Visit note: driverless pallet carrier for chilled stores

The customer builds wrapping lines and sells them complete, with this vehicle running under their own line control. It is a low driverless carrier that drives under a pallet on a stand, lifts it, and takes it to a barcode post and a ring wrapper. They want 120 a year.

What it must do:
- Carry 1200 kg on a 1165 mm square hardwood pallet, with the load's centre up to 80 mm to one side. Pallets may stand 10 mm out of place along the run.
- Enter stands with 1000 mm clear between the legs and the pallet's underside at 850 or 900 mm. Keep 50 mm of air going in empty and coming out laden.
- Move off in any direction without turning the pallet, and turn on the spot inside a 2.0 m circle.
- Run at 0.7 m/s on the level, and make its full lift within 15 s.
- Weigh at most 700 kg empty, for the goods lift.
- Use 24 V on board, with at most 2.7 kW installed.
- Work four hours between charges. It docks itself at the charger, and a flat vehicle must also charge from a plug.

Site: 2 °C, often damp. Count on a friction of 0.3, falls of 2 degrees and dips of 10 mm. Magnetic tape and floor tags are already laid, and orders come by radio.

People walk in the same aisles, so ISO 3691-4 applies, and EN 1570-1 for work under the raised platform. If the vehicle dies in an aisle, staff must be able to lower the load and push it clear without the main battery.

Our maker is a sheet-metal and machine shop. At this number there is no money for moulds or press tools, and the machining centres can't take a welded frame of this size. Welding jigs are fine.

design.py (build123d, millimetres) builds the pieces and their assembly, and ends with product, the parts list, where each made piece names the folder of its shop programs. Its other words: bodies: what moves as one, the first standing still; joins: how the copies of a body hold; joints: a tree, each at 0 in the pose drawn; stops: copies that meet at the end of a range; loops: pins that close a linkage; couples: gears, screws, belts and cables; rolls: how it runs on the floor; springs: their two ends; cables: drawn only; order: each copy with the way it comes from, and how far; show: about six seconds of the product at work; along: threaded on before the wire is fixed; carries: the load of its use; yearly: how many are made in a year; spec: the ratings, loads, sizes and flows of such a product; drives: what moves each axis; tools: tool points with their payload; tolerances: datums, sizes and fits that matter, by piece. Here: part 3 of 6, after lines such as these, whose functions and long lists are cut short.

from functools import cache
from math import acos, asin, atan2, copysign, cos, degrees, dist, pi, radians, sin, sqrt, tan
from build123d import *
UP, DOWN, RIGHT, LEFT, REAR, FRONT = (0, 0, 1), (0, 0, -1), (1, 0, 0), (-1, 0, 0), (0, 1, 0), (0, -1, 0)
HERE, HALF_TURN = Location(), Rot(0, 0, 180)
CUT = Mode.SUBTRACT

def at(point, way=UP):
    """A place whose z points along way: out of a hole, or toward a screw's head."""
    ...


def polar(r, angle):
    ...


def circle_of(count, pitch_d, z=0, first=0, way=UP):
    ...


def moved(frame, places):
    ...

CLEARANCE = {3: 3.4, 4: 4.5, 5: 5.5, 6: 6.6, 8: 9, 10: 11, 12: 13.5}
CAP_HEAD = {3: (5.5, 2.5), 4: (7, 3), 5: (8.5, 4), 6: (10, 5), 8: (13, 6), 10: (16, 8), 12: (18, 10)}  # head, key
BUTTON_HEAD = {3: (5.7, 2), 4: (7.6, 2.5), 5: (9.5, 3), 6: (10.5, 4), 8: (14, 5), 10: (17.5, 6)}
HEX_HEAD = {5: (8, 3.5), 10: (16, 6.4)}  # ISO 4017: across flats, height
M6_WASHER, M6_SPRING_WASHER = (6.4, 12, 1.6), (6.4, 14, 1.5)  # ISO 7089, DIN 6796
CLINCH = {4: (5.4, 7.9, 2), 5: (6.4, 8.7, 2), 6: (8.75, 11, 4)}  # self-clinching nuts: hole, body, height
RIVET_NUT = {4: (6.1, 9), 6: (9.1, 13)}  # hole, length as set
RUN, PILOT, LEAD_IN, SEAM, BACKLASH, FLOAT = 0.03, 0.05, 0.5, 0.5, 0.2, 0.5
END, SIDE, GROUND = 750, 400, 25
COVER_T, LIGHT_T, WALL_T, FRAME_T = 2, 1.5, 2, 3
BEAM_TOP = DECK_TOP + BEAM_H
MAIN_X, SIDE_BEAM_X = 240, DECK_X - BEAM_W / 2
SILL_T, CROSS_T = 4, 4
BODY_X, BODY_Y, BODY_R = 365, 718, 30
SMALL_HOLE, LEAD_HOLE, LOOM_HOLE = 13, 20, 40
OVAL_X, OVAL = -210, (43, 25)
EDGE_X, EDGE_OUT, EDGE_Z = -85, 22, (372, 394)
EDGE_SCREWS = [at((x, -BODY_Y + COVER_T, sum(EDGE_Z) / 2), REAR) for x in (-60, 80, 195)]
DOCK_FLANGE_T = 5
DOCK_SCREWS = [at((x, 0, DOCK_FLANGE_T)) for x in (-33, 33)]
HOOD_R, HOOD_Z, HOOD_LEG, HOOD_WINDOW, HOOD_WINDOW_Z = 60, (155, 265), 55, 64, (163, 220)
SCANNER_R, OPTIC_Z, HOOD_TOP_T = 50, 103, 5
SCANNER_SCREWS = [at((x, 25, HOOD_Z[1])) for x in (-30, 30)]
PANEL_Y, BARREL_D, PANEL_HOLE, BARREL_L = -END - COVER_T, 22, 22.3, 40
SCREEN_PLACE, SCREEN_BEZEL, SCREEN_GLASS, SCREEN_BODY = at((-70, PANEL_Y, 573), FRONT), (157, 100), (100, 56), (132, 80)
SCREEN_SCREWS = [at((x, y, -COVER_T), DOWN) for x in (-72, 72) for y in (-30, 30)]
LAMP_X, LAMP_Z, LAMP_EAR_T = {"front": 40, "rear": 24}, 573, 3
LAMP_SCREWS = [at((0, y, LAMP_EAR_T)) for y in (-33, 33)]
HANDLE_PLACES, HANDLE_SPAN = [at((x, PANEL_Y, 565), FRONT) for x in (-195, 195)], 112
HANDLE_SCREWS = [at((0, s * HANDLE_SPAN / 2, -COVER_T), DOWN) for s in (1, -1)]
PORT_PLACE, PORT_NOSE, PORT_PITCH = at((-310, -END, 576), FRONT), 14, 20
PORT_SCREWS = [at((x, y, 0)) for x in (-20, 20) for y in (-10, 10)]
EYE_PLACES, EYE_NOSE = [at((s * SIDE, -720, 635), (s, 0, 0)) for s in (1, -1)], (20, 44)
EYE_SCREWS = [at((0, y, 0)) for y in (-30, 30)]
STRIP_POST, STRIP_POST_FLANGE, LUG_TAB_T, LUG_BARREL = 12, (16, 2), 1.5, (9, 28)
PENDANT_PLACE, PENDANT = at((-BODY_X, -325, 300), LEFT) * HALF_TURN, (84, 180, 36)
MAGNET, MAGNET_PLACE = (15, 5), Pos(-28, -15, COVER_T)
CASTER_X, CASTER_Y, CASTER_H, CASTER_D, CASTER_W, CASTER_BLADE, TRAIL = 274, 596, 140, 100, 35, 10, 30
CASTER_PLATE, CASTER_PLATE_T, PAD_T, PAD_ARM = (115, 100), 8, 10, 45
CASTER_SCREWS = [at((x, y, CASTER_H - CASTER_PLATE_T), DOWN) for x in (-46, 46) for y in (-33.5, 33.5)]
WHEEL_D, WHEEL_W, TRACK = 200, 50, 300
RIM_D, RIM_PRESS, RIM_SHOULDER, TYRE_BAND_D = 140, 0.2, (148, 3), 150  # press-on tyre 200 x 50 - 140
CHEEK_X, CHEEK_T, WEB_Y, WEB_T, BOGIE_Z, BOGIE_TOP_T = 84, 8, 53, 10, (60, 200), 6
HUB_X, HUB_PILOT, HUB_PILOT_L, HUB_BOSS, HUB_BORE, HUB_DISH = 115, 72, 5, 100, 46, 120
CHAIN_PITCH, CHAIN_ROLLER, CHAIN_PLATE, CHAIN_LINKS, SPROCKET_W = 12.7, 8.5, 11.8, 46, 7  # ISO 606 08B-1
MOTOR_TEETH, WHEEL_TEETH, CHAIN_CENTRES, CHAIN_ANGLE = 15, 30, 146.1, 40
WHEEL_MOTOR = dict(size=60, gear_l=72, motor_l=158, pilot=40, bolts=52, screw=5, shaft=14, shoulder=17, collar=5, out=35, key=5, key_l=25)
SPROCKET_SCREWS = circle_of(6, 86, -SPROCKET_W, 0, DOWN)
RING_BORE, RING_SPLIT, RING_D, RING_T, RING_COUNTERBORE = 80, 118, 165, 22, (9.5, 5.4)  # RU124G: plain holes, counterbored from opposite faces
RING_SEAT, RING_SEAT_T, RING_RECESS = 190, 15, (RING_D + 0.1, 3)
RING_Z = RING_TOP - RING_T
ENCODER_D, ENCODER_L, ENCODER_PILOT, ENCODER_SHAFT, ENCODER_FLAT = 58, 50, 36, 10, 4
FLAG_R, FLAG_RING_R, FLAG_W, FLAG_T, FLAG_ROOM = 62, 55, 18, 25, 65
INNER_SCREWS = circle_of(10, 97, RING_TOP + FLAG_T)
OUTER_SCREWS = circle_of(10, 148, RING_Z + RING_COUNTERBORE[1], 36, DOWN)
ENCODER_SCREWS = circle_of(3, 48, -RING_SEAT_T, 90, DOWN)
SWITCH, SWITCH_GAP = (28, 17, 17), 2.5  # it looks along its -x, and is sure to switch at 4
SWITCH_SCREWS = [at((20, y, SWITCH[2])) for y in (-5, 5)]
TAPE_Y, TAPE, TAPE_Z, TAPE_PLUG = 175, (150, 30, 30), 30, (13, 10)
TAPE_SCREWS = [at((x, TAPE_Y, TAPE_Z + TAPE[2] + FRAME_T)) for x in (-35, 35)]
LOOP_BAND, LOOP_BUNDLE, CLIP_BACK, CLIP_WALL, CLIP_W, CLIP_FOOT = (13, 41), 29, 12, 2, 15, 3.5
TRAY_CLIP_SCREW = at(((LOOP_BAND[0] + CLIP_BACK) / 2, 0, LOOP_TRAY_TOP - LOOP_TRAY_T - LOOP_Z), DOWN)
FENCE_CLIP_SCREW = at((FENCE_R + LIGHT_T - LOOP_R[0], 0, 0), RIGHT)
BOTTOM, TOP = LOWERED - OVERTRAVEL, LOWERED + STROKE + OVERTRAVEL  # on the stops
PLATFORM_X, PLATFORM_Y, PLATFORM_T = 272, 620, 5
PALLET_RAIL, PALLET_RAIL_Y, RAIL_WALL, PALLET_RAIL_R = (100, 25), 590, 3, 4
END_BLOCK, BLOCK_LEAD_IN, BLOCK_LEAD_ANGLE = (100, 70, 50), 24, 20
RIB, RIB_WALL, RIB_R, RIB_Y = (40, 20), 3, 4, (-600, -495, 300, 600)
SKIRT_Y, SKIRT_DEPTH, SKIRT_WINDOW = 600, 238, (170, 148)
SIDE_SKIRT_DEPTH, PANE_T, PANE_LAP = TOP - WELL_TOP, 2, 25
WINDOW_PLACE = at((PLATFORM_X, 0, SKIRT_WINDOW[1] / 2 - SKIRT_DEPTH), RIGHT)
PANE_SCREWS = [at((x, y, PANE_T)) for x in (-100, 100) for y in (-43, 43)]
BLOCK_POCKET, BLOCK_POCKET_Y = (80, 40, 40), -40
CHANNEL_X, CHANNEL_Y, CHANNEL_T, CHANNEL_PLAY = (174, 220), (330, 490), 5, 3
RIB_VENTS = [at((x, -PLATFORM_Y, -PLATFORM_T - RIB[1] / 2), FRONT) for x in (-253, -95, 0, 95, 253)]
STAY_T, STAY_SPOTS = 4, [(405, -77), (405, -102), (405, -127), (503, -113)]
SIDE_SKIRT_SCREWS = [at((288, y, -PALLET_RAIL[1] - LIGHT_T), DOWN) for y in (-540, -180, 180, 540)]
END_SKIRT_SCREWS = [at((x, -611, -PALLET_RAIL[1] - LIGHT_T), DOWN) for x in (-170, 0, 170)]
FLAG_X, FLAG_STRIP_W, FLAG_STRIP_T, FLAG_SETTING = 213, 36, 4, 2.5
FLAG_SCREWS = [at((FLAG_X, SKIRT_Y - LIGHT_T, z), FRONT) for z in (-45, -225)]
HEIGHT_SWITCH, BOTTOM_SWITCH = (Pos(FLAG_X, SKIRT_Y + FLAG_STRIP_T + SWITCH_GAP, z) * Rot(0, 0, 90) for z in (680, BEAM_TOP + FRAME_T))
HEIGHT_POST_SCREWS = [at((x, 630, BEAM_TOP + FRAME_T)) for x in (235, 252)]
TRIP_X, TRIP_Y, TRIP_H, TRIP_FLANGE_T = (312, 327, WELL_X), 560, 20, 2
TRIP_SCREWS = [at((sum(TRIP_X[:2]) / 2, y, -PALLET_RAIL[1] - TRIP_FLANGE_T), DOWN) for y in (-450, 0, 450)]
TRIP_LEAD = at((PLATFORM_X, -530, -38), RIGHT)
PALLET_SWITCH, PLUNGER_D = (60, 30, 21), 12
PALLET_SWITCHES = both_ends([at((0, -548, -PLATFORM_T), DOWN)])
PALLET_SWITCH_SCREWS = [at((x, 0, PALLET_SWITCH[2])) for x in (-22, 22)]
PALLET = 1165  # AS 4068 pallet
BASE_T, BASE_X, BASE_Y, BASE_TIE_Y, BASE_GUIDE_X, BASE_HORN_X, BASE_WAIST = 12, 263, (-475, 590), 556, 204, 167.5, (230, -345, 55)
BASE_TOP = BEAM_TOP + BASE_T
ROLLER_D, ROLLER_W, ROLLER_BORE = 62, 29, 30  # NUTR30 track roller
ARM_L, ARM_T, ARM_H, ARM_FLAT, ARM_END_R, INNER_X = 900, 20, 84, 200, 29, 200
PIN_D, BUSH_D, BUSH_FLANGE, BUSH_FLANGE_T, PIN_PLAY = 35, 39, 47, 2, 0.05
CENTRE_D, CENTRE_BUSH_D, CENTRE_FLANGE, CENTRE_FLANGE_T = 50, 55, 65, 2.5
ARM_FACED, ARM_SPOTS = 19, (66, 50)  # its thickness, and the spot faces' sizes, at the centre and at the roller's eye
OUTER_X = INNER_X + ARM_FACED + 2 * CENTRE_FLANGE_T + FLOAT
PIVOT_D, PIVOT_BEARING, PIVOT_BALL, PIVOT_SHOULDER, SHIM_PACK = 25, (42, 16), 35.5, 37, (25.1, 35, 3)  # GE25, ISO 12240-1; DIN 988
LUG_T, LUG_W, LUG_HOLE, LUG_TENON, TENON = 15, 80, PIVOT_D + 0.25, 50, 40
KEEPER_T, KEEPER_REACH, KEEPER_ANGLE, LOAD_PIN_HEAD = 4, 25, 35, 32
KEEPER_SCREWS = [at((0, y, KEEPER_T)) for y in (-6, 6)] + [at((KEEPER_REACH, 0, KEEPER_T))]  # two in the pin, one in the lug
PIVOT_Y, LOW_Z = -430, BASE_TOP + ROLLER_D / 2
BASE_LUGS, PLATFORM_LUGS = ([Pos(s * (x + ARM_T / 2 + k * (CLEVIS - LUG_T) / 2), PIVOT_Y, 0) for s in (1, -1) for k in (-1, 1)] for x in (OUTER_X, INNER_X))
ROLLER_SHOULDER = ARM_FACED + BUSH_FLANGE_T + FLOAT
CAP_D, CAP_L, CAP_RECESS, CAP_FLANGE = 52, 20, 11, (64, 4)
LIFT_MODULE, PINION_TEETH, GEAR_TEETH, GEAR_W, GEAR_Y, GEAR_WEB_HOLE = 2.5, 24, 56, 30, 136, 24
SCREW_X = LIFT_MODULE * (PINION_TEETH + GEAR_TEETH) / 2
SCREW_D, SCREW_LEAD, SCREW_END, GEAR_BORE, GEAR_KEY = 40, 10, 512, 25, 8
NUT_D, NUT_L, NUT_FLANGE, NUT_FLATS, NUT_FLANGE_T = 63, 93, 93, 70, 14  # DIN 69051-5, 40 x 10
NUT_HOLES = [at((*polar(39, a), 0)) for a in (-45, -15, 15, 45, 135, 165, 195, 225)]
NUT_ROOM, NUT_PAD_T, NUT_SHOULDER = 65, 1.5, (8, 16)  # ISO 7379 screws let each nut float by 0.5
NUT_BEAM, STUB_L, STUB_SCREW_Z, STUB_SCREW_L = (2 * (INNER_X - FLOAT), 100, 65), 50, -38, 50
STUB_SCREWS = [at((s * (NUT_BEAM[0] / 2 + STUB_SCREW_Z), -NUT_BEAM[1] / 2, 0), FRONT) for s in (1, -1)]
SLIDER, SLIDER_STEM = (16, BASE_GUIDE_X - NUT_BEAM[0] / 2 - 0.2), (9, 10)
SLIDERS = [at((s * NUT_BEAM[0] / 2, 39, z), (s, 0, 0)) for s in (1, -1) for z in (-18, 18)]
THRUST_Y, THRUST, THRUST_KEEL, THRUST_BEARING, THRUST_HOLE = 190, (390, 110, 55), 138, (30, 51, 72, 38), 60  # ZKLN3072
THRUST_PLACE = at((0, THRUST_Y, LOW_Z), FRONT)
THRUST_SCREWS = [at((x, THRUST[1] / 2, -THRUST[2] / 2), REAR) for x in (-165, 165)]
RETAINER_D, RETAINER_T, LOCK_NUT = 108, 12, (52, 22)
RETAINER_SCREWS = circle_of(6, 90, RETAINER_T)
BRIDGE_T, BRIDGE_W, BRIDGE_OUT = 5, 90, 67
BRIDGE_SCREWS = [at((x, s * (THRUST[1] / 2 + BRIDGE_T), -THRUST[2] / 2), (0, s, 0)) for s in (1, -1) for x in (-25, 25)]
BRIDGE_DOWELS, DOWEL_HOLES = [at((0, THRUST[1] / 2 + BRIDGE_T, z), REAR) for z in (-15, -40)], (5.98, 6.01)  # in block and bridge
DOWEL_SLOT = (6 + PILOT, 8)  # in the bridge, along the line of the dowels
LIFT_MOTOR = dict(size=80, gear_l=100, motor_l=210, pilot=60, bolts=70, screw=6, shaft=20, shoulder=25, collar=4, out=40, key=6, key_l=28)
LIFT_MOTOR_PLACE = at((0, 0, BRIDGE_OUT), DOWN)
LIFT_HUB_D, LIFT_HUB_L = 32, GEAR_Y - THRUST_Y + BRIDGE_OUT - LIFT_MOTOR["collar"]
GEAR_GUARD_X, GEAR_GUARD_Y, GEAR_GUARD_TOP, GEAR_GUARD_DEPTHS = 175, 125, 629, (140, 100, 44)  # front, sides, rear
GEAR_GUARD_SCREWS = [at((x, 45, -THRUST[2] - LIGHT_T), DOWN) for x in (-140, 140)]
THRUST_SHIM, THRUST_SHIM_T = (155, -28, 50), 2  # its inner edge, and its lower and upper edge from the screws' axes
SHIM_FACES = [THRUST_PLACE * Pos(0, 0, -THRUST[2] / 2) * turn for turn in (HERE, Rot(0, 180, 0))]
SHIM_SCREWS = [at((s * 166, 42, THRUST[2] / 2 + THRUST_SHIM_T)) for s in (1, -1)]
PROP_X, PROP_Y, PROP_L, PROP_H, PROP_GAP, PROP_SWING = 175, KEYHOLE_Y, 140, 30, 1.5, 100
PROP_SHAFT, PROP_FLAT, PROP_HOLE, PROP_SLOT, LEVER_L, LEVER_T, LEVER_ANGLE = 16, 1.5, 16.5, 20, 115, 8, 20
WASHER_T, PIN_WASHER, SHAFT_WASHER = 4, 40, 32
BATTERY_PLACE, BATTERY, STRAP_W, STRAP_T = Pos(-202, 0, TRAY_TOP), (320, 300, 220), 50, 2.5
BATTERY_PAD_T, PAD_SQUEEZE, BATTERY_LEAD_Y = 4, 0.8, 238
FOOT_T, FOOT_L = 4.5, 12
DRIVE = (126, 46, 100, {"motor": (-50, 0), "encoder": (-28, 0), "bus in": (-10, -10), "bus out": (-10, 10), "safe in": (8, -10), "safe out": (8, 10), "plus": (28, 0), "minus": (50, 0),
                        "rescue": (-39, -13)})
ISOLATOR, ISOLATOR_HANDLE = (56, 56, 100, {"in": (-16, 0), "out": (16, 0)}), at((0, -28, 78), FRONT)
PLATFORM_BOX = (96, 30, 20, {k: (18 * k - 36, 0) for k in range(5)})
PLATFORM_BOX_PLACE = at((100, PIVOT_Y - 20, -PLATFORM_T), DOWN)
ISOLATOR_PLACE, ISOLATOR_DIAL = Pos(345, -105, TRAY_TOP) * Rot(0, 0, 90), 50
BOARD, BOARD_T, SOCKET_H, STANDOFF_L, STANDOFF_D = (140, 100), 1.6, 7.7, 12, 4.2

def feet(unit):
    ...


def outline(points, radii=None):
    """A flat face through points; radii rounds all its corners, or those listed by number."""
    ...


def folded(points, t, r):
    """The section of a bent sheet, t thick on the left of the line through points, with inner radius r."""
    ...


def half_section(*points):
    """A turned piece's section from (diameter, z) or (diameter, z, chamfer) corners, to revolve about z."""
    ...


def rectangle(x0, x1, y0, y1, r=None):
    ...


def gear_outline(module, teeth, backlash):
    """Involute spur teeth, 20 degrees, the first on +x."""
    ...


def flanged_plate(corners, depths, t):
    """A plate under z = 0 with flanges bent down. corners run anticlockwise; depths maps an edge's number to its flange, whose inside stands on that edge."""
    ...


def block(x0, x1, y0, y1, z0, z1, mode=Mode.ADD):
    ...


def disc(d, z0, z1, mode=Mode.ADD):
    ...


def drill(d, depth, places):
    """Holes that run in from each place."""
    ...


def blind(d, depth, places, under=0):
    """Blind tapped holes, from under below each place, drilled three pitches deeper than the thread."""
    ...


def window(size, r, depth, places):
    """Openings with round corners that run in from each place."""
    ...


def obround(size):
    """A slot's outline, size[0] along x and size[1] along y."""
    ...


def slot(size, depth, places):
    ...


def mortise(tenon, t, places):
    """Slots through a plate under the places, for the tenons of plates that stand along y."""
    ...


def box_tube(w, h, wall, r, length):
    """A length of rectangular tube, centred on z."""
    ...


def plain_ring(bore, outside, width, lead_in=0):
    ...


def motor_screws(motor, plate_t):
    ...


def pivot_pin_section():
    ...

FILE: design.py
def keeper_outline():
    with BuildSketch() as plate:
        Circle(PIVOT_D / 2 + 3)
        with Locations((KEEPER_REACH / 2, 0)):
            SlotCenterToCenter(KEEPER_REACH, 14)
    return plate.sketch


def make_pin_keeper():
    """It holds its pin in the lugs, and against turning."""
    with BuildPart() as keeper:
        extrude(keeper_outline(), KEEPER_T)
        drill(CLEARANCE[5], KEEPER_T, KEEPER_SCREWS)
    return keeper.part


def make_roller_pin():
    """Its washer clamps the roller's inner ring on the shoulder."""
    d, journal, tip = PIN_D - 0.01, ROLLER_BORE - 0.02, FLOAT - ROLLER_SHOULDER - ROLLER_W
    with BuildPart() as pin:
        revolve(half_section((0, WASHER_T), (BUSH_FLANGE, WASHER_T, 1), (BUSH_FLANGE, 0), (d, 0), (d, -ROLLER_SHOULDER, LEAD_IN), (journal, -ROLLER_SHOULDER), (journal, tip, 1), (0, tip)), Axis.Z)
        blind(10, 20, [at((0, 0, tip), DOWN)])
    return pin.part


def beam_pin_section():
    journal, shoulder = ROLLER_BORE - 0.02, ROLLER_SHOULDER + FLOAT
    tip = shoulder + ROLLER_W - FLOAT
    return half_section((0, -STUB_L), (PIN_D, -STUB_L, 1), (PIN_D, shoulder, LEAD_IN), (journal, shoulder), (journal, tip, 1), (0, tip))


def make_beam_pin():
    """A slip fit in the nut beam, of full size through the arm, and held by a cross screw near its inner end."""
    with BuildPart() as pin:
        revolve(beam_pin_section(), Axis.Z)
        blind(10, 20, [Pos(0, 0, ROLLER_SHOULDER + ROLLER_W)])
        blind(8, 21, [at((0, PIN_D / 2, STUB_SCREW_Z), REAR)])
    return pin.part


def make_centre_shaft():
    d, end = CENTRE_D, OUTER_X + ARM_FACED + FLOAT
    with BuildPart() as shaft:
        revolve(half_section((0, -end), (d, -end, 1), (d, end, 1), (0, end)), Axis.Z)
        blind(10, 20, [Pos(0, 0, end), at((0, 0, -end), DOWN)])
    return shaft.part


def make_shaft_cap():
    with BuildPart() as cap:
        revolve(half_section((CLEARANCE[10], 0), (CAP_FLANGE[0], 0, LEAD_IN), (*CAP_FLANGE, LEAD_IN), (CAP_D, CAP_FLANGE[1]), (CAP_D, CAP_L, 2),
                             (18, CAP_L, LEAD_IN), (18, CAP_L - CAP_RECESS), (CLEARANCE[10], CAP_L - CAP_RECESS)), Axis.Z)
    return cap.part


def make_pin_washer():
    return plain_ring(CLEARANCE[10], PIN_WASHER, WASHER_T)


def make_pinion_washer():
    return plain_ring(CLEARANCE[6], LIFT_HUB_D, WASHER_T)

def make_nut_beam():
    """z runs along the ball screws, and y points down. Its rollers and sliders guide it; the nuts stand clear in their bores."""
    face = NUT_BEAM[2] / 2
    with BuildPart() as beam:
        Box(*NUT_BEAM)
        drill(NUT_ROOM, NUT_BEAM[2], [Pos(0, 0, face)])  # for lightness
        for x in (-SCREW_X, SCREW_X):
            drill(NUT_ROOM, NUT_BEAM[2], [Pos(x, 0, face)])
            blind(6, 13, moved(Pos(x, 0, face), NUT_HOLES))
        drill(PIN_D + RUN, STUB_L + 1, [at((s * NUT_BEAM[0] / 2, 0, 0), (s, 0, 0)) for s in (1, -1)])
        drill(CLEARANCE[8], NUT_BEAM[1] / 2, STUB_SCREWS)
        drill(SLIDER_STEM[0], SLIDER_STEM[1] + 4, SLIDERS)
    return beam.part


def make_beam_slider():
    """It runs along the base's edge, and its head is faced to fit there."""
    stem, length = SLIDER_STEM[0] + 0.1, SLIDER_STEM[1]
    with BuildPart() as slider:
        revolve(half_section((0, -length), (stem, -length, LEAD_IN), (stem, 0), (SLIDER[0], 0), (*SLIDER, 1), (0, SLIDER[1])), Axis.Z)
    return slider.part


def nut_flange(bore, holes, t):
    with BuildPart() as flange:
        with BuildSketch():
            Circle(NUT_FLANGE / 2)
            Rectangle(NUT_FLANGE, NUT_FLATS + 2 * (bore > NUT_D), mode=Mode.INTERSECT)
            Circle(bore / 2, mode=CUT)
        extrude(amount=t)
        drill(holes, t, moved(Pos(0, 0, t), NUT_HOLES))
    return flange.part


def make_nut_pad():
    """The nut's flange slides on it, greased. One of the two is lapped at assembly until both screws share the load."""
    return nut_flange(NUT_ROOM, NUT_SHOULDER[0] + 0.3, NUT_PAD_T)


def make_thrust_block():
    """z = 0 is the face toward the gears, and y points up."""
    x, y, foot = THRUST[0] / 2, THRUST[1] / 2, BASE_TOP - LOW_Z
    with BuildPart() as bearer:
        half = [(THRUST_KEEL, -y), (THRUST_KEEL, foot), (x, foot), (x, y)]
        extrude(outline(half + [(-u, v) for u, v in half[::-1]]), -THRUST[2])
        for screw in (Pos(-SCREW_X, 0, 0), Pos(SCREW_X, 0, 0)):
            drill(THRUST_BEARING[2], THRUST_BEARING[3], [screw])
            drill(THRUST_HOLE, THRUST[2], [screw])
            blind(8, 21, moved(screw, RETAINER_SCREWS), RETAINER_T)
        drill(CLEARANCE[12], THRUST[1], THRUST_SCREWS)
        blind(8, 18, BRIDGE_SCREWS, BRIDGE_T)
        blind(5, 10, GEAR_GUARD_SCREWS, LIGHT_T)
        blind(5, 10, [THRUST_PLACE.inverse() * side * screw for side in SHIM_FACES for screw in SHIM_SCREWS], THRUST_SHIM_T)
        drill(THRUST_HOLE, THRUST[2], [HERE])  # for lightness
        drill(DOWEL_HOLES[0], BRIDGE_T + 14, BRIDGE_DOWELS)
    return bearer.part


def make_bearing_retainer():
    """With its six screws it bears the motor's peak against the lower stop."""
    with BuildPart() as ring:
        add(plain_ring(THRUST_HOLE, RETAINER_D, RETAINER_T))
        drill(CLEARANCE[8], RETAINER_T, RETAINER_SCREWS)
    return ring.part


def make_motor_bridge():
    y, foot = THRUST[1] / 2 + BRIDGE_T, 5 - THRUST[2]
    with BuildPart() as bridge:
        extrude(Plane.YZ * folded([(y, foot), (y, BRIDGE_OUT), (-y, BRIDGE_OUT), (-y, foot)], BRIDGE_T, 6), BRIDGE_W / 2, both=True)
        drill(LIFT_MOTOR["pilot"] + 0.2, BRIDGE_T, [Pos(0, 0, BRIDGE_OUT)])
        drill(CLEARANCE[6], BRIDGE_T, moved(LIFT_MOTOR_PLACE, motor_screws(LIFT_MOTOR, BRIDGE_T)))
        drill(CLEARANCE[8], BRIDGE_T, BRIDGE_SCREWS)
        drill(DOWEL_HOLES[1], BRIDGE_T, BRIDGE_DOWELS[:1])  # with the slot it centres the pinion between the gears
        slot(DOWEL_SLOT, BRIDGE_T, BRIDGE_DOWELS[1:])  # its flanks stop the bridge turning, and its length takes up the dowels' spacing
    return bridge.part


def keyway_top(bore, key):
    """DIN 6885-1 hub depth."""
    return bore / 2 + {5: 2.3, 6: 2.8, 8: 3.3}[key]


def lift_gear(teeth, bore, key, hub=0):
    with BuildPart() as gear:
        extrude(gear_outline(LIFT_MODULE, teeth, BACKLASH), GEAR_W, dir=UP)
        if hub:
            disc(LIFT_HUB_D, -hub, 0)
        revolve(half_section((0, -hub), (bore + 1, -hub), (bore, LEAD_IN - hub), (bore, GEAR_W - LEAD_IN), (bore + 1, GEAR_W), (0, GEAR_W)), Axis.Z, mode=CUT)
        block(0, keyway_top(bore, key), -key / 2, key / 2, -hub, GEAR_W, CUT)
    return gear.part


def make_lift_pinion():
    return lift_gear(PINION_TEETH, LIFT_MOTOR["shaft"], LIFT_MOTOR["key"], LIFT_HUB_L)


def make_screw_gear():
    with BuildPart() as gear:
        add(lift_gear(GEAR_TEETH, GEAR_BORE, GEAR_KEY))
        drill(GEAR_WEB_HOLE, GEAR_W, circle_of(6, 84, GEAR_W, 30))
    return gear.part


def make_gear_guard():
    """It covers the lift's gears, which lie open under the raised platform."""
    x, rear, (front, side, lap) = GEAR_GUARD_X, THRUST_Y + THRUST[2], GEAR_GUARD_DEPTHS
    over_block, bridge = LOW_Z + THRUST[1] / 2 + 1, BRIDGE_W / 2 + 2
    with BuildPart() as cover:
        with Locations((0, 0, GEAR_GUARD_TOP)):
            add(flanged_plate([(-x, GEAR_GUARD_Y), (x, GEAR_GUARD_Y), (x, rear), (-x, rear)], {0: front, 1: side, 2: lap, 3: side}, LIGHT_T))
        block(-x - LIGHT_T, x + LIGHT_T, THRUST_Y - THRUST_SHIM_T - 2, rear, BASE_TOP, over_block, CUT)
        for s in (1, -1):
            block(s * (THRUST_SHIM[0] - 3), s * x, rear, rear + LIGHT_T, BASE_TOP, over_block, CUT)
            block(s * (BASE_HORN_X - 2), s * x, GEAR_GUARD_Y - LIGHT_T, GEAR_GUARD_Y, GEAR_GUARD_TOP - front, BASE_TOP + 2, CUT)
        block(-bridge, bridge, GEAR_GUARD_Y - LIGHT_T, GEAR_GUARD_Y, GEAR_GUARD_TOP - front, over_block + BRIDGE_T + 1, CUT)
        drill(CLEARANCE[5], LIGHT_T, moved(THRUST_PLACE, GEAR_GUARD_SCREWS))
    return cover.part


def make_height_post():
    """Its shelf carries the height switch, and its foot the bottom limit switch."""
    nose, top, y, x = HEIGHT_SWITCH.position.Y + 3, HEIGHT_SWITCH.position.Z, 655, (FLAG_X - 13, FLAG_X + 13, MAIN_X + 20)
    with BuildPart() as post:
        extrude(Plane.YZ.offset(x[0]) * folded([(nose, BEAM_TOP), (y, BEAM_TOP), (y, top), (nose, top)], FRAME_T, FRAME_T), x[2] - x[0], dir=RIGHT)
        block(x[1], x[2], nose, y, top - 20, top, CUT)
        slot((CLEARANCE[4], CLEARANCE[4] + 4), FRAME_T, HEIGHT_POST_SCREWS)  # to set the switches' gap
        drill(3, SWITCH[2] + FRAME_T, moved(HEIGHT_SWITCH, SWITCH_SCREWS) + moved(BOTTOM_SWITCH, SWITCH_SCREWS))
    return post.part


# ======== Platform

def make_platform_plate():
    with BuildPart() as plate:
        block(-PLATFORM_X, PLATFORM_X, -PLATFORM_Y, PLATFORM_Y, -PLATFORM_T, 0)
        mortise(LUG_TENON, PLATFORM_T, PLATFORM_LUGS)  # welded full and ground flush
        drill(PLUNGER_D + 2, PLATFORM_T, PALLET_SWITCHES)
        drill(4, PALLET_SWITCH[2] + PLATFORM_T, [switch * screw for switch in PALLET_SWITCHES for screw in PALLET_SWITCH_SCREWS] + moved(PLATFORM_BOX_PLACE, feet(PLATFORM_BOX)))
    return plate.part


def make_pallet_rail():
    with BuildPart() as rail:
        with Locations(at((PLATFORM_X + PALLET_RAIL[0] / 2, 0, -PALLET_RAIL[1] / 2), FRONT)):
            add(box_tube(*PALLET_RAIL, RAIL_WALL, PALLET_RAIL_R, 2 * PALLET_RAIL_Y))
        drill(RIVET_NUT[4][0], 10, SIDE_SKIRT_SCREWS + TRIP_SCREWS)
    return rail.part


def make_rail_lip():
    x = PLATFORM_X + PALLET_RAIL[0]
    with BuildPart() as lip:
        extrude(Plane.XZ * folded([(x, -3), (x, -13), (SIDE - 1, -PALLET_RAIL[1])], COVER_T, COVER_T), PLATFORM_Y, both=True)
        tips = [edge for edge in lip.edges() if abs(edge.length - COVER_T) < 0.01 and edge.center().X > SIDE - 5]
        fillet(tips, 10)
    return lip.part


def make_end_block():
    """y = 0 is the face toward the pallet."""
    with BuildPart() as stop:
        with BuildSketch(Plane.XZ):
            RectangleRounded(END_BLOCK[0], END_BLOCK[2], PALLET_RAIL_R)
        extrude(amount=END_BLOCK[1])
        top = END_BLOCK[2] / 2
        extrude(Plane.YZ * outline([(0, top), (-BLOCK_LEAD_IN * tan(radians(BLOCK_LEAD_ANGLE)), top), (0, top - BLOCK_LEAD_IN)]), END_BLOCK[0], both=True, mode=CUT)
        slot(BLOCK_POCKET[:2], BLOCK_POCKET[2], [at((0, BLOCK_POCKET_Y, -top), DOWN)])
    return stop.part


def make_platform_rib():
    with BuildPart() as rib:
        with Locations(at((0, 0, -PLATFORM_T - RIB[1] / 2), RIGHT)):
            add(box_tube(*RIB, RIB_WALL, RIB_R, 2 * PLATFORM_X))
    return rib.part


def make_end_rib():
    with BuildPart() as rib:
        with Locations((0, RIB_Y[0], 0)):
            add(make_platform_rib())
        drill(RIVET_NUT[4][0], 8, END_SKIRT_SCREWS)
        drill(CLEARANCE[4], 8, RIB_VENTS)
    return rib.part


def make_roller_channel():
    """Its middle lies at the roller's height; its upper leg doubles the plate out to the pallet rail."""
    z = ROLLER_D / 2 + CHANNEL_T
    with BuildPart() as channel:
        section = folded([(PLATFORM_X, z), (CHANNEL_X[0], z), (CHANNEL_X[0], -z - CHANNEL_PLAY), (CHANNEL_X[1], -z - CHANNEL_PLAY)], CHANNEL_T, 6)
        extrude(Plane.XZ * section, (CHANNEL_Y[1] - CHANNEL_Y[0]) / 2, both=True)
    return channel.part


def stay_screws(side):
    return [at((side * PLATFORM_X, y, z), (side, 0, 0)) for y, z in STAY_SPOTS]


def make_skirt_stay():
    """It hangs under a roller channel and steadies the side skirt."""
    (y, _), _, (_, low), (far, z) = STAY_SPOTS
    top = -PLATFORM_T - CHANNEL_T
    corners = [(y - 12, top), (y - 12, low - 10), (y + 12, low - 10), (far + 10, z - 10), (far + 10, z + 10), (y + 12, z + 20), (y + 12, top)]
    with BuildPart() as stay:
        extrude(Plane.YZ * outline(corners, {1: 5, 3: 5, 4: 5, 5: 10}), STAY_T / 2, both=True)
        drill(4, 2 * PLATFORM_X, stay_screws(1))
    return stay.part


def side_skirt(slotted):
    """It stays behind the well wall's lip up to the top stop."""
    x, top = PLATFORM_X - LIGHT_T, -PALLET_RAIL[1]
    with BuildPart() as skirt:
        extrude(Plane.XZ * folded([(x + 28, top), (x, top), (x, -SIDE_SKIRT_DEPTH)], LIGHT_T, LIGHT_T), SKIRT_Y - 2, both=True)
        window(SKIRT_WINDOW, 25, LIGHT_T, [WINDOW_PLACE])
        drill(CLINCH[4][0], 10, moved(WINDOW_PLACE, PANE_SCREWS))
        drill(CLEARANCE[4], LIGHT_T, SIDE_SKIRT_SCREWS + stay_screws(1))
        drill(SMALL_HOLE, LIGHT_T, [TRIP_LEAD])
        if slotted:  # for the props' shaft
            slot((PROP_SLOT, 2 * (SIDE_SKIRT_DEPTH + LOW_Z - BOTTOM + 2) + PROP_SLOT), LIGHT_T, [at((PLATFORM_X, PROP_Y, -SIDE_SKIRT_DEPTH), RIGHT)])
    return skirt.part


def make_right_skirt():
    return side_skirt(True)


def make_left_skirt():
    return mirror(side_skirt(False), Plane.YZ)


def make_skirt_pane():
    """The centre pivot can be seen through it, but not reached."""
    with BuildPart() as pane:
        with BuildSketch():
            RectangleRounded(*(size + 2 * PANE_LAP for size in SKIRT_WINDOW), 10)
        extrude(amount=PANE_T)
        drill(CLEARANCE[4], PANE_T, PANE_SCREWS)
    return pane.part


def end_skirt(flag):
    y, top = LIGHT_T - SKIRT_Y, -PALLET_RAIL[1]
    with BuildPart() as skirt:
        extrude(Plane.YZ * folded([(y, -SKIRT_DEPTH), (y, top), (-PLATFORM_Y, top)], LIGHT_T, LIGHT_T), PLATFORM_X, both=True)
        drill(CLEARANCE[4], LIGHT_T, END_SKIRT_SCREWS)
        if flag:  # the flag slides in them to set the bottom limit
            slot((CLEARANCE[4], CLEARANCE[4] + 2 * FLAG_SETTING), LIGHT_T, moved(HALF_TURN, FLAG_SCREWS))
    return skirt.part


def make_front_skirt():
    return end_skirt(False)


def make_rear_skirt():
    return end_skirt(True)


def make_height_flag():
    with BuildPart() as flag:
        extrude(Plane.XZ.offset(-SKIRT_Y) * rectangle(FLAG_X - FLAG_STRIP_W / 2, FLAG_X + FLAG_STRIP_W / 2, -SKIRT_DEPTH, -31, 2), -FLAG_STRIP_T)
        drill(4, 10, FLAG_SCREWS)
    return flag.part


# ======== Bought parts, drawn to their outside

def key_socket(key, top, depth):
    with BuildSketch(Plane.XY.offset(top)) as hexagon:
        RegularPolygon(key / 2, 6, major_radius=False)
    extrude(hexagon.sketch, -depth, mode=CUT)


@cache
def make_cap_screw(d, length):
    head, key = CAP_HEAD[d]
    with BuildPart() as screw:
        revolve(half_section((0, -length), (d, -length, min(0.12 * d, 0.6)), (d, 0), (head, 0), (head, d, 0.1 * d), (0, d)), Axis.Z)
        key_socket(key, d, 0.55 * d)
    return screw.part


@cache
def make_button_screw(d, length):
    head, key = BUTTON_HEAD[d]
    with BuildPart() as screw:
        revolve(half_section((0, -length), (d, -length, min(0.12 * d, 0.6)), (d, 0), (head, 0), (head, 0.08 * d), (0.9 * head, 0.22 * d), (1.2 * key, 0.55 * d), (0, 0.55 * d)), Axis.Z)
        key_socket(key, 0.55 * d, 0.33 * d)
    return screw.part


@cache
def make_hex_screw(d, length):
    flats, height = HEX_HEAD[d]
    with BuildPart() as screw:
        with BuildSketch():
            RegularPolygon(flats / 2, 6, major_radius=False)
        extrude(amount=height)
        revolve(half_section((0, -length), (d, -length, min(0.12 * d, 0.6)), (d, 0), (0, 0)), Axis.Z)
    return screw.part


@cache
def make_set_screw(d, length):
    with BuildPart() as screw:
        revolve(half_section((0, -length), (d, -length, min(0.12 * d, 0.6)), (d, 0), (0, 0)), Axis.Z)
        key_socket(d / 2, 0, 0.39 * length)
    return screw.part


def make_shoulder_screw():
    """ISO 7379, M6; z = 0 is the end of the shoulder."""
    d, length = NUT_SHOULDER
    with BuildPart() as screw:
        revolve(half_section((0, -11), (6, -11, 0.6), (6, 0), (d, 0), (d, length), (13, length), (13, length + 5.5, 0.6), (0, length + 5.5)), Axis.Z)
        key_socket(4, length + 5.5, 3.3)
    return screw.part


def make_hexagon_nut(bore, flats, height):
    with BuildPart() as nut:
        with BuildSketch():
            RegularPolygon(flats / 2, 6, major_radius=False)
        extrude(amount=height)
        disc(bore, 0, height, CUT)
    return nut.part


def make_dowel():
    with BuildPart() as pin:
        revolve(half_section((0, 0), (6, 0, 0.6), (6, 16, 0.6), (0, 16)), Axis.Z)
    return pin.part


def make_magnet():
    with BuildPart() as magnet:
        disc(MAGNET[0], 0, MAGNET[1])
    return magnet.part


def make_cable_lug():
    d, end = LUG_BARREL
    with BuildPart() as tab:
        disc(14, 0, LUG_TAB_T)
        block(0, 14, -d / 2, d / 2, 0, LUG_TAB_T)
        extrude(Plane.YZ.offset(10) * Pos(0, d / 2, 0) * rectangle(-d / 2, d / 2, -d / 2, d / 2, 4), end - 10)
        disc(M6_WASHER[0], 0, LUG_TAB_T, CUT)
    return tab.part


def make_loom_gland():
    with BuildPart() as gland:
        add(make_hexagon_nut(LOOP_BUNDLE, 46, 8))
        revolve(half_section((LOOP_BUNDLE, -15), (LOOM_HOLE, -15, 1), (LOOM_HOLE, 8), (45, 8), (45, 32, 5), (LOOP_BUNDLE, 32)), Axis.Z)
    return gland.part


def make_loop_clip():
    """It opens to take the band. Its thick back is toward +x, and is tapped from below and from behind."""
    x, z = LOOP_BAND[0] / 2, LOOP_BAND[1] / 2
    with BuildPart() as clip:
        with BuildSketch(Plane.XZ):
            add(rectangle(-x - CLIP_WALL, x + CLIP_BACK, -z - CLIP_FOOT, z + CLIP_WALL, 1.5))
            Rectangle(*LOOP_BAND, mode=CUT)
        extrude(amount=CLIP_W / 2, both=True)
        drill(5, CLIP_BACK, [TRAY_CLIP_SCREW, FENCE_CLIP_SCREW])
    return clip.part


def make_ball_ring():
    """The inner ring of a spherical plain bearing, about its middle."""
    with BuildPart() as ring:
        Sphere(PIVOT_BALL / 2)
        Cylinder(PIVOT_BALL, ARM_T, mode=Mode.INTERSECT)
        Cylinder(PIVOT_D / 2, ARM_T, mode=CUT)
    return ring.part


def make_socket_ring():
    """Its outer ring, which also takes the side load."""
    outside, width = PIVOT_BEARING
    with BuildPart() as ring:
        revolve(half_section((0, -width / 2), (outside, -width / 2, 0.3), (outside, width / 2, 0.3), (0, width / 2)), Axis.Z)
        Sphere(PIVOT_BALL / 2 + PIN_PLAY, mode=CUT)
    return ring.part


def make_load_pin():
    """Its flange clocks it; its amplifier and plug lie in the head."""
    with BuildPart() as pin:
        revolve(pivot_pin_section(), Axis.Z)
        extrude(keeper_outline(), KEEPER_T)
        disc(PIVOT_D + 3, KEEPER_T, LOAD_PIN_HEAD - 12)
        disc(12, KEEPER_T, LOAD_PIN_HEAD)
        drill(CLEARANCE[5], KEEPER_T, KEEPER_SCREWS[2:])
    return pin.part


def make_pallet_switch():
    """The pallet's middle board presses its plunger flush."""
    length, width, height = PALLET_SWITCH
    with BuildPart() as switch:
        extrude(rectangle(-length / 2, length / 2, -width / 2, width / 2, 3), height)
        disc(PLUNGER_D, -PLATFORM_T, 0)
        drill(CLEARANCE[4], height, PALLET_SWITCH_SCREWS)
    return switch.part


def make_trip_edge():
    flange, inside, outside = TRIP_X
    top, under = -PALLET_RAIL[1], -PALLET_RAIL[1] - TRIP_FLANGE_T
    section = outline([(flange, top), (flange, under), (inside, under), (inside, top - TRIP_H), (outside, top - TRIP_H), (outside, top)], {3: 8, 4: 8})
    with BuildPart() as edge:
        extrude(Plane.XZ * section, TRIP_Y, both=True)
        drill(CLEARANCE[4], TRIP_FLANGE_T, TRIP_SCREWS)
    return edge.part


def make_inner_ring(bearing):
    return plain_ring(bearing[0], bearing[1], bearing[3])


def make_outer_ring(bearing):
    with BuildPart() as ring:
        revolve(half_section((bearing[1] + 0.2, 0), (bearing[2], 0, 0.3), (bearing[2], bearing[3], 0.3), (bearing[1] + 0.2, bearing[3])), Axis.Z)
    return ring.part


def make_track_roller():
    with BuildPart() as roller:
        revolve(half_section((44.2, 0.5), (ROLLER_D, 0.5, 1), (ROLLER_D, ROLLER_W - 0.5, 1), (44.2, ROLLER_W - 0.5)), Axis.Z)
    return roller.part


def make_slewing_outer():
    with BuildPart() as ring:
        with Locations((0, 0, RING_Z)):
            add(plain_ring(RING_SPLIT + 0.2, RING_D, RING_T, 1))
        drill(CLEARANCE[5], RING_T, OUTER_SCREWS)
        drill(*RING_COUNTERBORE, moved(Pos(0, 0, -RING_COUNTERBORE[1]), OUTER_SCREWS))
    return ring.part


def make_slewing_inner():
    with BuildPart() as ring:
        with Locations((0, 0, RING_Z)):
            add(plain_ring(RING_BORE, RING_SPLIT, RING_T, 1))
        drill(CLEARANCE[5], FLAG_T + RING_T, INNER_SCREWS)
        drill(*RING_COUNTERBORE, moved(Pos(0, 0, -FLAG_T), INNER_SCREWS))
    return ring.part


def motor_plugs(motor):
    """Where the power-and-brake lead and the encoder lead leave, toward +y."""
    end = -motor["gear_l"] - motor["motor_l"]
    return [(0, motor["size"] / 2 + 14, z) for z in (end + 75, end + 20)]


def make_gearmotor(motor):
    """Planetary gearhead, servo motor, brake and encoder; z = 0 is the mounting face."""
    size, gear_end = motor["size"], -motor["gear_l"]
    end = gear_end - motor["motor_l"]
    with BuildPart() as case:
        disc(motor["pilot"], 0, 3)
        disc(size, gear_end + 20, 0)
        for z0, z1, corner in ((gear_end - 10, gear_end + 20, 5), (end + 90, gear_end - 10, 12), (end + 35, end + 90, 8)):  # flange, stator, brake
            extrude(Pos(0, 0, z0) * rectangle(-size / 2, size / 2, -size / 2, size / 2, corner), z1 - z0)
        disc(size - 6, end, end + 35)  # encoder
        for x, y, z in motor_plugs(motor):
            block(-10, 10, 0, y, z - 10, z + 10)
        disc(motor["shoulder"] + 0.1, -30, 3, CUT)
        drill(motor["screw"], 12, motor_screws(motor, 0))
    return case.part


def make_gearmotor_shaft(motor):
    d, shoulder, key, middle = motor["shaft"], motor["shoulder"], motor["key"], (motor["collar"] + motor["out"]) / 2
    with BuildPart() as shaft:
        revolve(half_section((0, -29.9), (shoulder, -29.9), (shoulder, motor["collar"]), (d, motor["collar"]), (d, motor["out"], LEAD_IN), (0, motor["out"])), Axis.Z)
        block(0, keyway_top(d, key) - 0.3, -key / 2, key / 2, middle - motor["key_l"] / 2, middle + motor["key_l"] / 2)
        if motor is LIFT_MOTOR:
            drill(6, 16, [Pos(0, 0, motor["out"])])
    return shaft.part


def pitch_radius(teeth):
    return CHAIN_PITCH / 2 / sin(pi / teeth)


def sprocket_outline(teeth, first):
    """Roller seats on the pitch circle, the first at that angle."""
    r, step, seat, edges = pitch_radius(teeth), 360 / teeth, CHAIN_ROLLER / 2 + 0.02, []
    for k in range(teeth):
        a = first + k * step
        arc = [Vector(*polar(r, a)) + Vector(*polar(seat, a + 180 + turn)) for turn in (62, 0, -62)]
        tips = [polar(r + 3.8, a + step * f) for f in (-0.45, 0.45, 0.55)]
        edges += [Edge.make_line(tips[0], arc[0]), Edge.make_three_point_arc(*arc), Edge.make_line(arc[2], tips[1]), Edge.make_line(*tips[1:])]
    return Face(Wire(edges))


def make_wheel_sprocket():
    with BuildPart() as sprocket:
        extrude(sprocket_outline(WHEEL_TEETH, CHAIN_ANGLE + 180), SPROCKET_W, dir=DOWN)
        disc(HUB_PILOT, -SPROCKET_W, 0, CUT)
        drill(CLEARANCE[6], SPROCKET_W, SPROCKET_SCREWS)
    return sprocket.part


SPROCKET_HUB, SPROCKET_SCREW_Z = 34, 19


def make_motor_sprocket():
    d, key, face = WHEEL_MOTOR["shaft"], WHEEL_MOTOR["key"], HUB_X - CHEEK_X
    with BuildPart() as sprocket:
        extrude(Pos(0, 0, face) * sprocket_outline(MOTOR_TEETH, CHAIN_ANGLE), SPROCKET_W, dir=DOWN)
        disc(SPROCKET_HUB, WHEEL_MOTOR["collar"], face)
        disc(d, 0, face, CUT)
        block(0, keyway_top(d, key), -key / 2, key / 2, 0, face, CUT)
        drill(5, SPROCKET_HUB / 2, [at((0, SPROCKET_HUB / 2, SPROCKET_SCREW_Z), REAR)])
    return sprocket.part


def make_chain():
    """About the wheel's axis, with the motor on +x."""
    wheel = [polar(pitch_radius(WHEEL_TEETH), 180 + k * 360 / WHEEL_TEETH) for k in range(-8, 9)]
    motor = [(CHAIN_CENTRES + x, y) for x, y in (polar(pitch_radius(MOTOR_TEETH), k * 360 / MOTOR_TEETH) for k in range(-3, 4))]
    span = (CHAIN_LINKS - len(wheel) - len(motor)) // 2 + 1

    def run(a, b):
        return [(a[0] + (b[0] - a[0]) * k / span, a[1] + (b[1] - a[1]) * k / span) for k in range(1, span)]

    pins = wheel + run(wheel[-1], motor[0]) + motor + run(motor[-1], wheel[0])
    with BuildPart() as chain:
        with BuildSketch(Plane.XY.offset(SPROCKET_W / 2 + 0.4)):
            with Locations(*pins):
                Circle(CHAIN_PLATE / 2)
            for a, b in zip(pins, pins[1:] + pins[:1]):
                with Locations(((a[0] + b[0]) / 2, (a[1] + b[1]) / 2)):
                    Rectangle(dist(a, b), 8, rotation=degrees(atan2(b[1] - a[1], b[0] - a[0])))
        extrude(amount=3.4)
        mirror(about=Plane.XY)
        with Locations(*pins):
            Cylinder(CHAIN_ROLLER / 2, SPROCKET_W + 0.8)
    return chain.part


def make_tyre():
    with BuildPart() as tyre:
        add(plain_ring(TYRE_BAND_D, WHEEL_D, WHEEL_W))
        fillet(tyre.edges().filter_by(GeomType.CIRCLE).group_by(SortBy.RADIUS)[-1], 4)
    return tyre.part


def make_caster_plate():
    under = CASTER_H - CASTER_PLATE_T
    with BuildPart() as plate:
        extrude(Pos(0, 0, under) * rectangle(-CASTER_PLATE[0] / 2, CASTER_PLATE[0] / 2, -CASTER_PLATE[1] / 2, CASTER_PLATE[1] / 2, 8), CASTER_PLATE_T)
        disc(76, under - 12, under)
        disc(50.1, under - 12, under, CUT)
        drill(CLEARANCE[10], CASTER_PLATE_T, CASTER_SCREWS)
    return plate.part


def make_caster_fork():
    crown, axle = CASTER_H - CASTER_PLATE_T - 12.1, CASTER_D / 2
    with BuildPart() as fork:
        disc(50, crown, crown + 12)
        disc(76, crown - 12, crown)
        blade = outline([(-30, crown - 2), (TRAIL - 18, axle - 18), (TRAIL + 20, axle - 18), (TRAIL + 16, axle + 25), (30, crown - 2)], {1: 12, 2: 12})
        extrude(Plane.YZ * blade, CASTER_BLADE / 2, both=True)
        with Locations(at((0, TRAIL, axle), RIGHT)):
            Cylinder(10, 2 * CASTER_W + CASTER_BLADE)
            for s in (1, -1):
                disc(30, s * (CASTER_BLADE / 2 + CASTER_W - 2.6), s * (CASTER_BLADE / 2 + CASTER_W))
    return fork.part


def make_caster_wheel():
    """+z is its outer side. The hard tread is crowned to the wheel's own radius, so that it scrubs little as the caster swivels."""
    side = CASTER_W / 2
    with BuildPart() as wheel:
        Sphere(CASTER_D / 2)
        Cylinder(CASTER_D, CASTER_W, mode=Mode.INTERSECT)
        fillet(wheel.faces().filter_by(GeomType.PLANE).edges(), 8)
        disc(20.1, -side, side, CUT)
        disc(31, side - 3, side, CUT)
    return wheel.part

def make_encoder():
    """z = 0 is its flange; the shaft points down."""
    with BuildPart() as encoder:
        revolve(half_section((0, ENCODER_L), (ENCODER_D, ENCODER_L, 3), (ENCODER_D, 0), (ENCODER_PILOT, 0), (ENCODER_PILOT, -10, LEAD_IN), (ENCODER_SHAFT + 0.1, -10), (ENCODER_SHAFT + 0.1, 15), (0, 15)), Axis.Z)
        drill(4, RING_SEAT_T + 8, ENCODER_SCREWS)
    return encoder.part


def make_encoder_shaft():
    with BuildPart() as shaft:
        revolve(half_section((0, 14.9), (ENCODER_SHAFT, 14.9), (ENCODER_SHAFT, -30, LEAD_IN), (0, -30)), Axis.Z)
        block(-ENCODER_SHAFT, ENCODER_SHAFT, -ENCODER_FLAT, -ENCODER_SHAFT, -30, -14, CUT)
    return shaft.part


def make_proximity_switch():
    with BuildPart() as switch:
        extrude(rectangle(0, SWITCH[0], -SWITCH[1] / 2, SWITCH[1] / 2, 1.5), SWITCH[2])
        drill(CLEARANCE[3], SWITCH[2], SWITCH_SCREWS)
    return switch.part


def make_tape_sensor():
    with BuildPart() as sensor:
        extrude(Pos(0, TAPE_Y, TAPE_Z) * rectangle(-TAPE[0] / 2, TAPE[0] / 2, -TAPE[1] / 2, TAPE[1] / 2, 4), TAPE[2])
        with Locations((0, TAPE_Y, TAPE_Z + TAPE[2] + TAPE_PLUG[1] / 2)):
            Cylinder(TAPE_PLUG[0] / 2, TAPE_PLUG[1])
        drill(4, 13, TAPE_SCREWS)
    return sensor.part


def make_ball_screw():
    """z runs to the rear, from the gear's outer face. It hangs in its thrust bearing alone. The ball track is left plain."""
    shoulder, tail = THRUST_Y + THRUST_BEARING[3] - GEAR_Y, SCREW_END - GEAR_Y
    with BuildPart() as screw:
        revolve(half_section((0, 0.3), (GEAR_BORE, 0.3, LEAD_IN), (GEAR_BORE, GEAR_W), (THRUST_BEARING[0], GEAR_W, LEAD_IN), (THRUST_BEARING[0], shoulder), (SCREW_D, shoulder),
                             (SCREW_D, tail, 2), (0, tail)), Axis.Z)
        extrude(Plane.YZ.offset(GEAR_BORE / 2 - 4) * Pos(0, GEAR_W / 2, 0) * obround((GEAR_KEY, 22)), 5, mode=CUT)
        drill(8, 18, [at((0, 0, 0.3), DOWN)])
    return screw.part


def make_gear_key():
    with BuildPart() as key:
        extrude(Plane.YZ.offset(GEAR_BORE / 2 - 4) * Pos(0, GEAR_W / 2, 0) * obround((GEAR_KEY, 22)), 7)
    return key.part


def make_ball_nut():
    with BuildPart() as nut:
        add(nut_flange(SCREW_D + 0.1, CLEARANCE[8], NUT_FLANGE_T))
        with Locations((0, 0, NUT_FLANGE_T - NUT_L)):
            add(plain_ring(SCREW_D + 0.1, NUT_D, NUT_L - NUT_FLANGE_T))
    return nut.part


def make_lock_nut():
    d, height = LOCK_NUT
    with BuildPart() as nut:
        revolve(half_section((30, 0), (47, 0), (d, 3), (d, height), (30, height)), Axis.Z)
        with Locations((0, 0, height)), PolarLocations(d / 2, 4):
            Box(4, 5, height, mode=CUT)
    return nut.part


def make_scanner():
    with BuildPart() as scanner:
        with BuildSketch(Plane.XY.offset(HOOD_Z[0])):
            Circle(SCANNER_R)
            add(rectangle(-SCANNER_R, SCANNER_R, 0, SCANNER_R, {2: 5, 3: 5}))
        extrude(amount=HOOD_Z[1] - HOOD_TOP_T - HOOD_Z[0])
        with Locations((0, 4 - SCANNER_R, 185)):  # status window
            Box(24, 10, 34, mode=CUT)
        drill(5, 15, SCANNER_SCREWS)
    return scanner.part


def make_scanner_optic():
    with BuildPart() as optic:
        revolve(half_section((0, OPTIC_Z), (80, OPTIC_Z, 3), (82, OPTIC_Z + 8), (2 * SCANNER_R - 2, HOOD_Z[0]), (0, HOOD_Z[0])), Axis.Z)
    return optic.part


def make_contact_edge():
    with BuildPart() as edge:
        with BuildSketch(Plane.XY.offset(EDGE_Z[0])):
            add(rectangle(EDGE_X, BODY_X + 4, -BODY_Y - EDGE_OUT, BODY_R - BODY_Y, {0: 4, 1: BODY_R}))
            add(rectangle(-BODY_X, BODY_X, -BODY_Y, 0, BODY_R), mode=CUT)
        extrude(amount=EDGE_Z[1] - EDGE_Z[0])
        drill(4, 13, EDGE_SCREWS)
    return edge.part


def make_docking_head():
    with BuildPart() as head:
        extrude(rectangle(-39, 39, -16, 16, 4), DOCK_FLANGE_T)
        extrude(rectangle(-25, 25, -16, 16, 4), 11)
        extrude(obround((OVAL[0] - 1, OVAL[1] - 1)), SILL_T + COVER_T, dir=DOWN)
        drill(CLEARANCE[3], DOCK_FLANGE_T, DOCK_SCREWS)
    return head.part


def panel_device(*head):
    """A head of that (diameter, z) outline, on an M22 barrel with its contact block."""
    with BuildPart() as device:
        revolve(half_section((0, -BARREL_L), (BARREL_D - 3, -BARREL_L, 1), (BARREL_D - 3, -16), (BARREL_D, -16), (BARREL_D, 0), *head), Axis.Z)
    return device.part


def make_push_button():
    return panel_device((29, 0), (29, 7, 2), (22, 7), (22, 5), (20, 5), (20, 8, 1), (0, 8))


def make_key_switch():
    with BuildPart() as switch:
        add(panel_device((29, 0), (29, 7, 2), (22, 7), (20, 12), (0, 12)))
        with Locations((0, 0, 18)):
            Box(22, 4, 14, rotation=(0, 0, 40))
    return switch.part


def make_signal_lamp():
    with BuildPart() as lamp:
        add(panel_device((52, 0), (52, 6), (48, 12), (38, 18), (20, 22), (0, 23)))
        extrude(obround((11, 77)), LAMP_EAR_T)
        drill(CLEARANCE[3], LAMP_EAR_T, LAMP_SCREWS)
    return lamp.part


def make_stop_button():
    return panel_device((29, 0), (29, 14), (24, 14), (24, 18), (40, 24), (40, 31, 2), (20, 33), (0, 33))


def make_charging_socket():
    with BuildPart() as socket:
        revolve(half_section((0, -24), (BARREL_D, -24, 1), (BARREL_D, 0), (32, 0), (32, 6, 2), (20, 6), (20, 2), (0, 2)), Axis.Z)
        with Locations(Rot(0, 0, 225)):
            block(13, 24, -4, 4, 0, 8)  # latch
            block(0, 12, -2, 2, 2, 6, CUT)  # keyway
    return socket.part


def make_antenna():
    with BuildPart() as antenna:
        extrude(rectangle(-32, 32, -22, 22, 10), 8)
        fillet(antenna.edges().group_by(Axis.Z)[-1], 3)
        disc(BARREL_D, -16, 0)
    return antenna.part


def make_panel_nut():
    with BuildPart() as nut:
        with BuildSketch():
            RegularPolygon(13.5, 8, major_radius=False)
            Circle(BARREL_D / 2, mode=CUT)
        extrude(amount=6)
    return nut.part


def make_stop_guard():
    with BuildPart() as guard:
        revolve(half_section((PANEL_HOLE, 0), (60, 0), (65, 5), (65, 32, 1), (58, 32, 1), (56, COVER_T), (PANEL_HOLE, COVER_T)), Axis.Z)
    return guard.part


def make_touchscreen():
    with BuildPart() as screen:
        with BuildSketch():
            RectangleRounded(*SCREEN_BEZEL, 5)
        extrude(amount=8)
        chamfer(screen.edges().group_by(Axis.Z)[-1], 2)
        with BuildSketch():
            RectangleRounded(*SCREEN_BODY, 2)
        extrude(amount=-34)
        window(SCREEN_GLASS, None, 3, [Pos(0, 0, 8)])
        with Locations((SCREEN_GLASS[0] / 2 + 11, 0, 8)), GridLocations(0, 12, 1, 3):
            Cylinder(2, 1.6)  # status lamps
        drill(3, COVER_T + 5, SCREEN_SCREWS)
    return screen.part


def make_glass(size):
    with BuildPart() as glass:
        block(-size[0] / 2, size[0] / 2, -size[1] / 2, size[1] / 2, 0, 2)
    return glass.part


def make_handle():
    y = HANDLE_SPAN / 2
    with BuildPart() as handle:
        with BuildSketch(Plane.YZ):
            with BuildLine():
                ThreePointArc((-y - 7, 0), (0, 28), (y + 7, 0))
                Polyline((y + 7, 0), (y - 7, 0), (y - 10, 6))
                ThreePointArc((y - 10, 6), (0, 23), (10 - y, 6))
                Polyline((10 - y, 6), (7 - y, 0), (-y - 7, 0))
            make_face()
        extrude(amount=4, both=True)
        drill(4, COVER_T + 4.5, HANDLE_SCREWS)
    return handle.part


def make_side_eye():
    with BuildPart() as eye:
        block(-13, 13, -36, 36, -22, -COVER_T)
        extrude(rectangle(-EYE_NOSE[0] / 2, EYE_NOSE[0] / 2, -EYE_NOSE[1] / 2, EYE_NOSE[1] / 2, 3), -COVER_T)
        drill(3, 10, EYE_SCREWS)
    return eye.part


def make_service_port():
    with BuildPart() as port:
        block(-26, 26, -20, 20, -26, -COVER_T)
        with Locations((0, -PORT_PITCH / 2, 0), (0, PORT_PITCH / 2, 0)):
            disc(PORT_NOSE, -COVER_T, 2)
            disc(PORT_NOSE - 4, -COVER_T, 2, CUT)
        drill(3, 10, PORT_SCREWS)
    return port.part


PENDANT_GLASS, PENDANT_GLASS_Y = (58, 56), 42


def make_pendant():
    with BuildPart() as pendant:
        block(-PENDANT[0] / 2, PENDANT[0] / 2, -PENDANT[1] / 2, PENDANT[1] / 2, COVER_T, COVER_T + PENDANT[2])
        fillet(pendant.edges(), 6)
        window(PENDANT_GLASS, None, 2, [Pos(0, PENDANT_GLASS_Y, COVER_T + PENDANT[2])])
        block(-PENDANT[0], PENDANT[0], 0, PENDANT[1], COVER_T, COVER_T + 3, CUT)
        with Locations((0, -40, COVER_T + PENDANT[2])), GridLocations(22, 22, 3, 3):
            Cylinder(6, 1.2)
        with Locations(MAGNET_PLACE):
            disc(MAGNET[0] + 0.1, 0, MAGNET[1], CUT)
    return pendant.part


BATTERY_POSTS = [(-100, s * (BATTERY[1] / 2 + 12), 110) for s in (-1, 1)]  # keyed sockets, just behind the hatch
BATTERY_BUS, BATTERY_PILOT = ((x, y, 60) for x, y, _ in BATTERY_POSTS[::-1])
CHARGE_PORT = (-88, BATTERY[1] / 2 + 12)


def make_battery():
    with BuildPart() as battery:
        block(-BATTERY[0] / 2, BATTERY[0] / 2, -BATTERY[1] / 2, BATTERY[1] / 2, 0, BATTERY[2])
        fillet(battery.edges(), 10)
        for x, y, z in BATTERY_POSTS:
            block(x - 18, x + 18, 0, y, z - 18, z + 18)
        for s in (1, -1):  # charging ports, switched by the battery's own management
            block(CHARGE_PORT[0] - 20, CHARGE_PORT[0] + 20, 0, s * CHARGE_PORT[1], 140, 205)
        for x, y, z in (BATTERY_BUS, BATTERY_PILOT):
            block(x - 9, x + 9, 0, y, z - 9, z + 9)
        grip = folded([(0, 65), (-BATTERY[0] / 2 - 26, 65), (-BATTERY[0] / 2 - 26, -65), (0, -65)], 6, 8)
        extrude(Pos(0, 0, 70) * grip, 20, dir=UP)
    return battery.part


def make_unit(unit):
    """Switchgear or a drive on two feet, with its terminals on top."""
    length, width, height, terminals = unit
    with BuildPart() as case:
        extrude(rectangle(-length / 2, length / 2, -width / 2, width / 2, 3), height)
        block(-length / 2 - FOOT_L, length / 2 + FOOT_L, -10, 10, 0, FOOT_T)
        for x, y in terminals.values():
            with Locations((x, y, 0)):
                disc(11, height, height + 6)
        if unit is DRIVE:  # cooling fins
            with Locations((0, width / 2, height / 2)), GridLocations(12, 0, 10, 1):
                Box(7, 16, height, mode=CUT)
        if unit is ISOLATOR:
            with Locations(ISOLATOR_HANDLE):
                disc(20, 0, 12)
                disc(ISOLATOR_DIAL, 12, 18)
                block(-22, 22, -4, 4, 18, 27)
        drill(CLEARANCE[4], FOOT_T, feet(unit))
    return case.part


def make_grommet(hole, t):
    lip, barb, bore = hole + 5, hole + 2, hole - 6
    with BuildPart() as grommet:
        revolve(half_section((bore, 1.5), (lip, 1.5, 1), (lip, 0), (hole, 0), (hole, -t), (barb, -t), (hole - 2, -t - 3), (bore, -t - 3)), Axis.Z)
    return grommet.part


def make_slot_grommet(size, t):
    def band(grow, z0, z1, mode=Mode.ADD):
        extrude(Pos(0, 0, z0) * obround((size[0] + grow, size[1] + grow)), z1 - z0, dir=UP, mode=mode)

    with BuildPart() as grommet:
        band(5, 0, 1.5)
        band(0, -t, 0)
        band(2, -t - 2, -t)
        band(-6, -t - 2, 1.5, CUT)
    return grommet.part


def make_battery_pad():
    with BuildPart() as pad:
        block(-STRAP_W / 2, STRAP_W / 2, 20 - BATTERY[1] / 2, BATTERY[1] / 2 - 20, BATTERY[2] - PAD_SQUEEZE, BATTERY[2] - PAD_SQUEEZE + BATTERY_PAD_T)
    return pad.part


def make_clinch_nut(d):
    hole, body, height = CLINCH[d]
    with BuildPart() as nut:
        revolve(half_section((d, -0.9), (hole, -0.9), (hole, 0), (body, 0), (body, height), (d, height)), Axis.Z)
    return nut.part


def make_rivet_nut(d):
    """A flush one; the bulge that it forms behind the tube's wall is left out"""
    hole, length = RIVET_NUT[d]
    with BuildPart() as nut:
        revolve(half_section((d, -length), (hole, -length, 0.3), (hole, 0), (d, 0)), Axis.Z)
    return nut.part


def make_standoff():
    return plain_ring(3, STANDOFF_D, STANDOFF_L)


def make_pallet():
    half = PALLET / 2
    with BuildPart() as pallet:
        for x, w in ((0, 100), (165, 100), (330, 100), (half - 75, 150)):
            for s in {x, -x}:
                block(s - w / 2, s + w / 2, -half, half, 0, 22)
                block(s - w / 2 - 10 * (w < 150), s + w / 2 + 10 * (w < 150), -half, half, 122, 147)
        for y in (25 - half, 0, half - 25):
            block(-half, half, y - 25, y + 25, 22, 122)
    return pallet.part


# ======== Where each copy stands, what it moves with, and the order in which it goes in

PLACES, BODIES, JOINS, ORDER = {}, {"chassis": []}, [], []
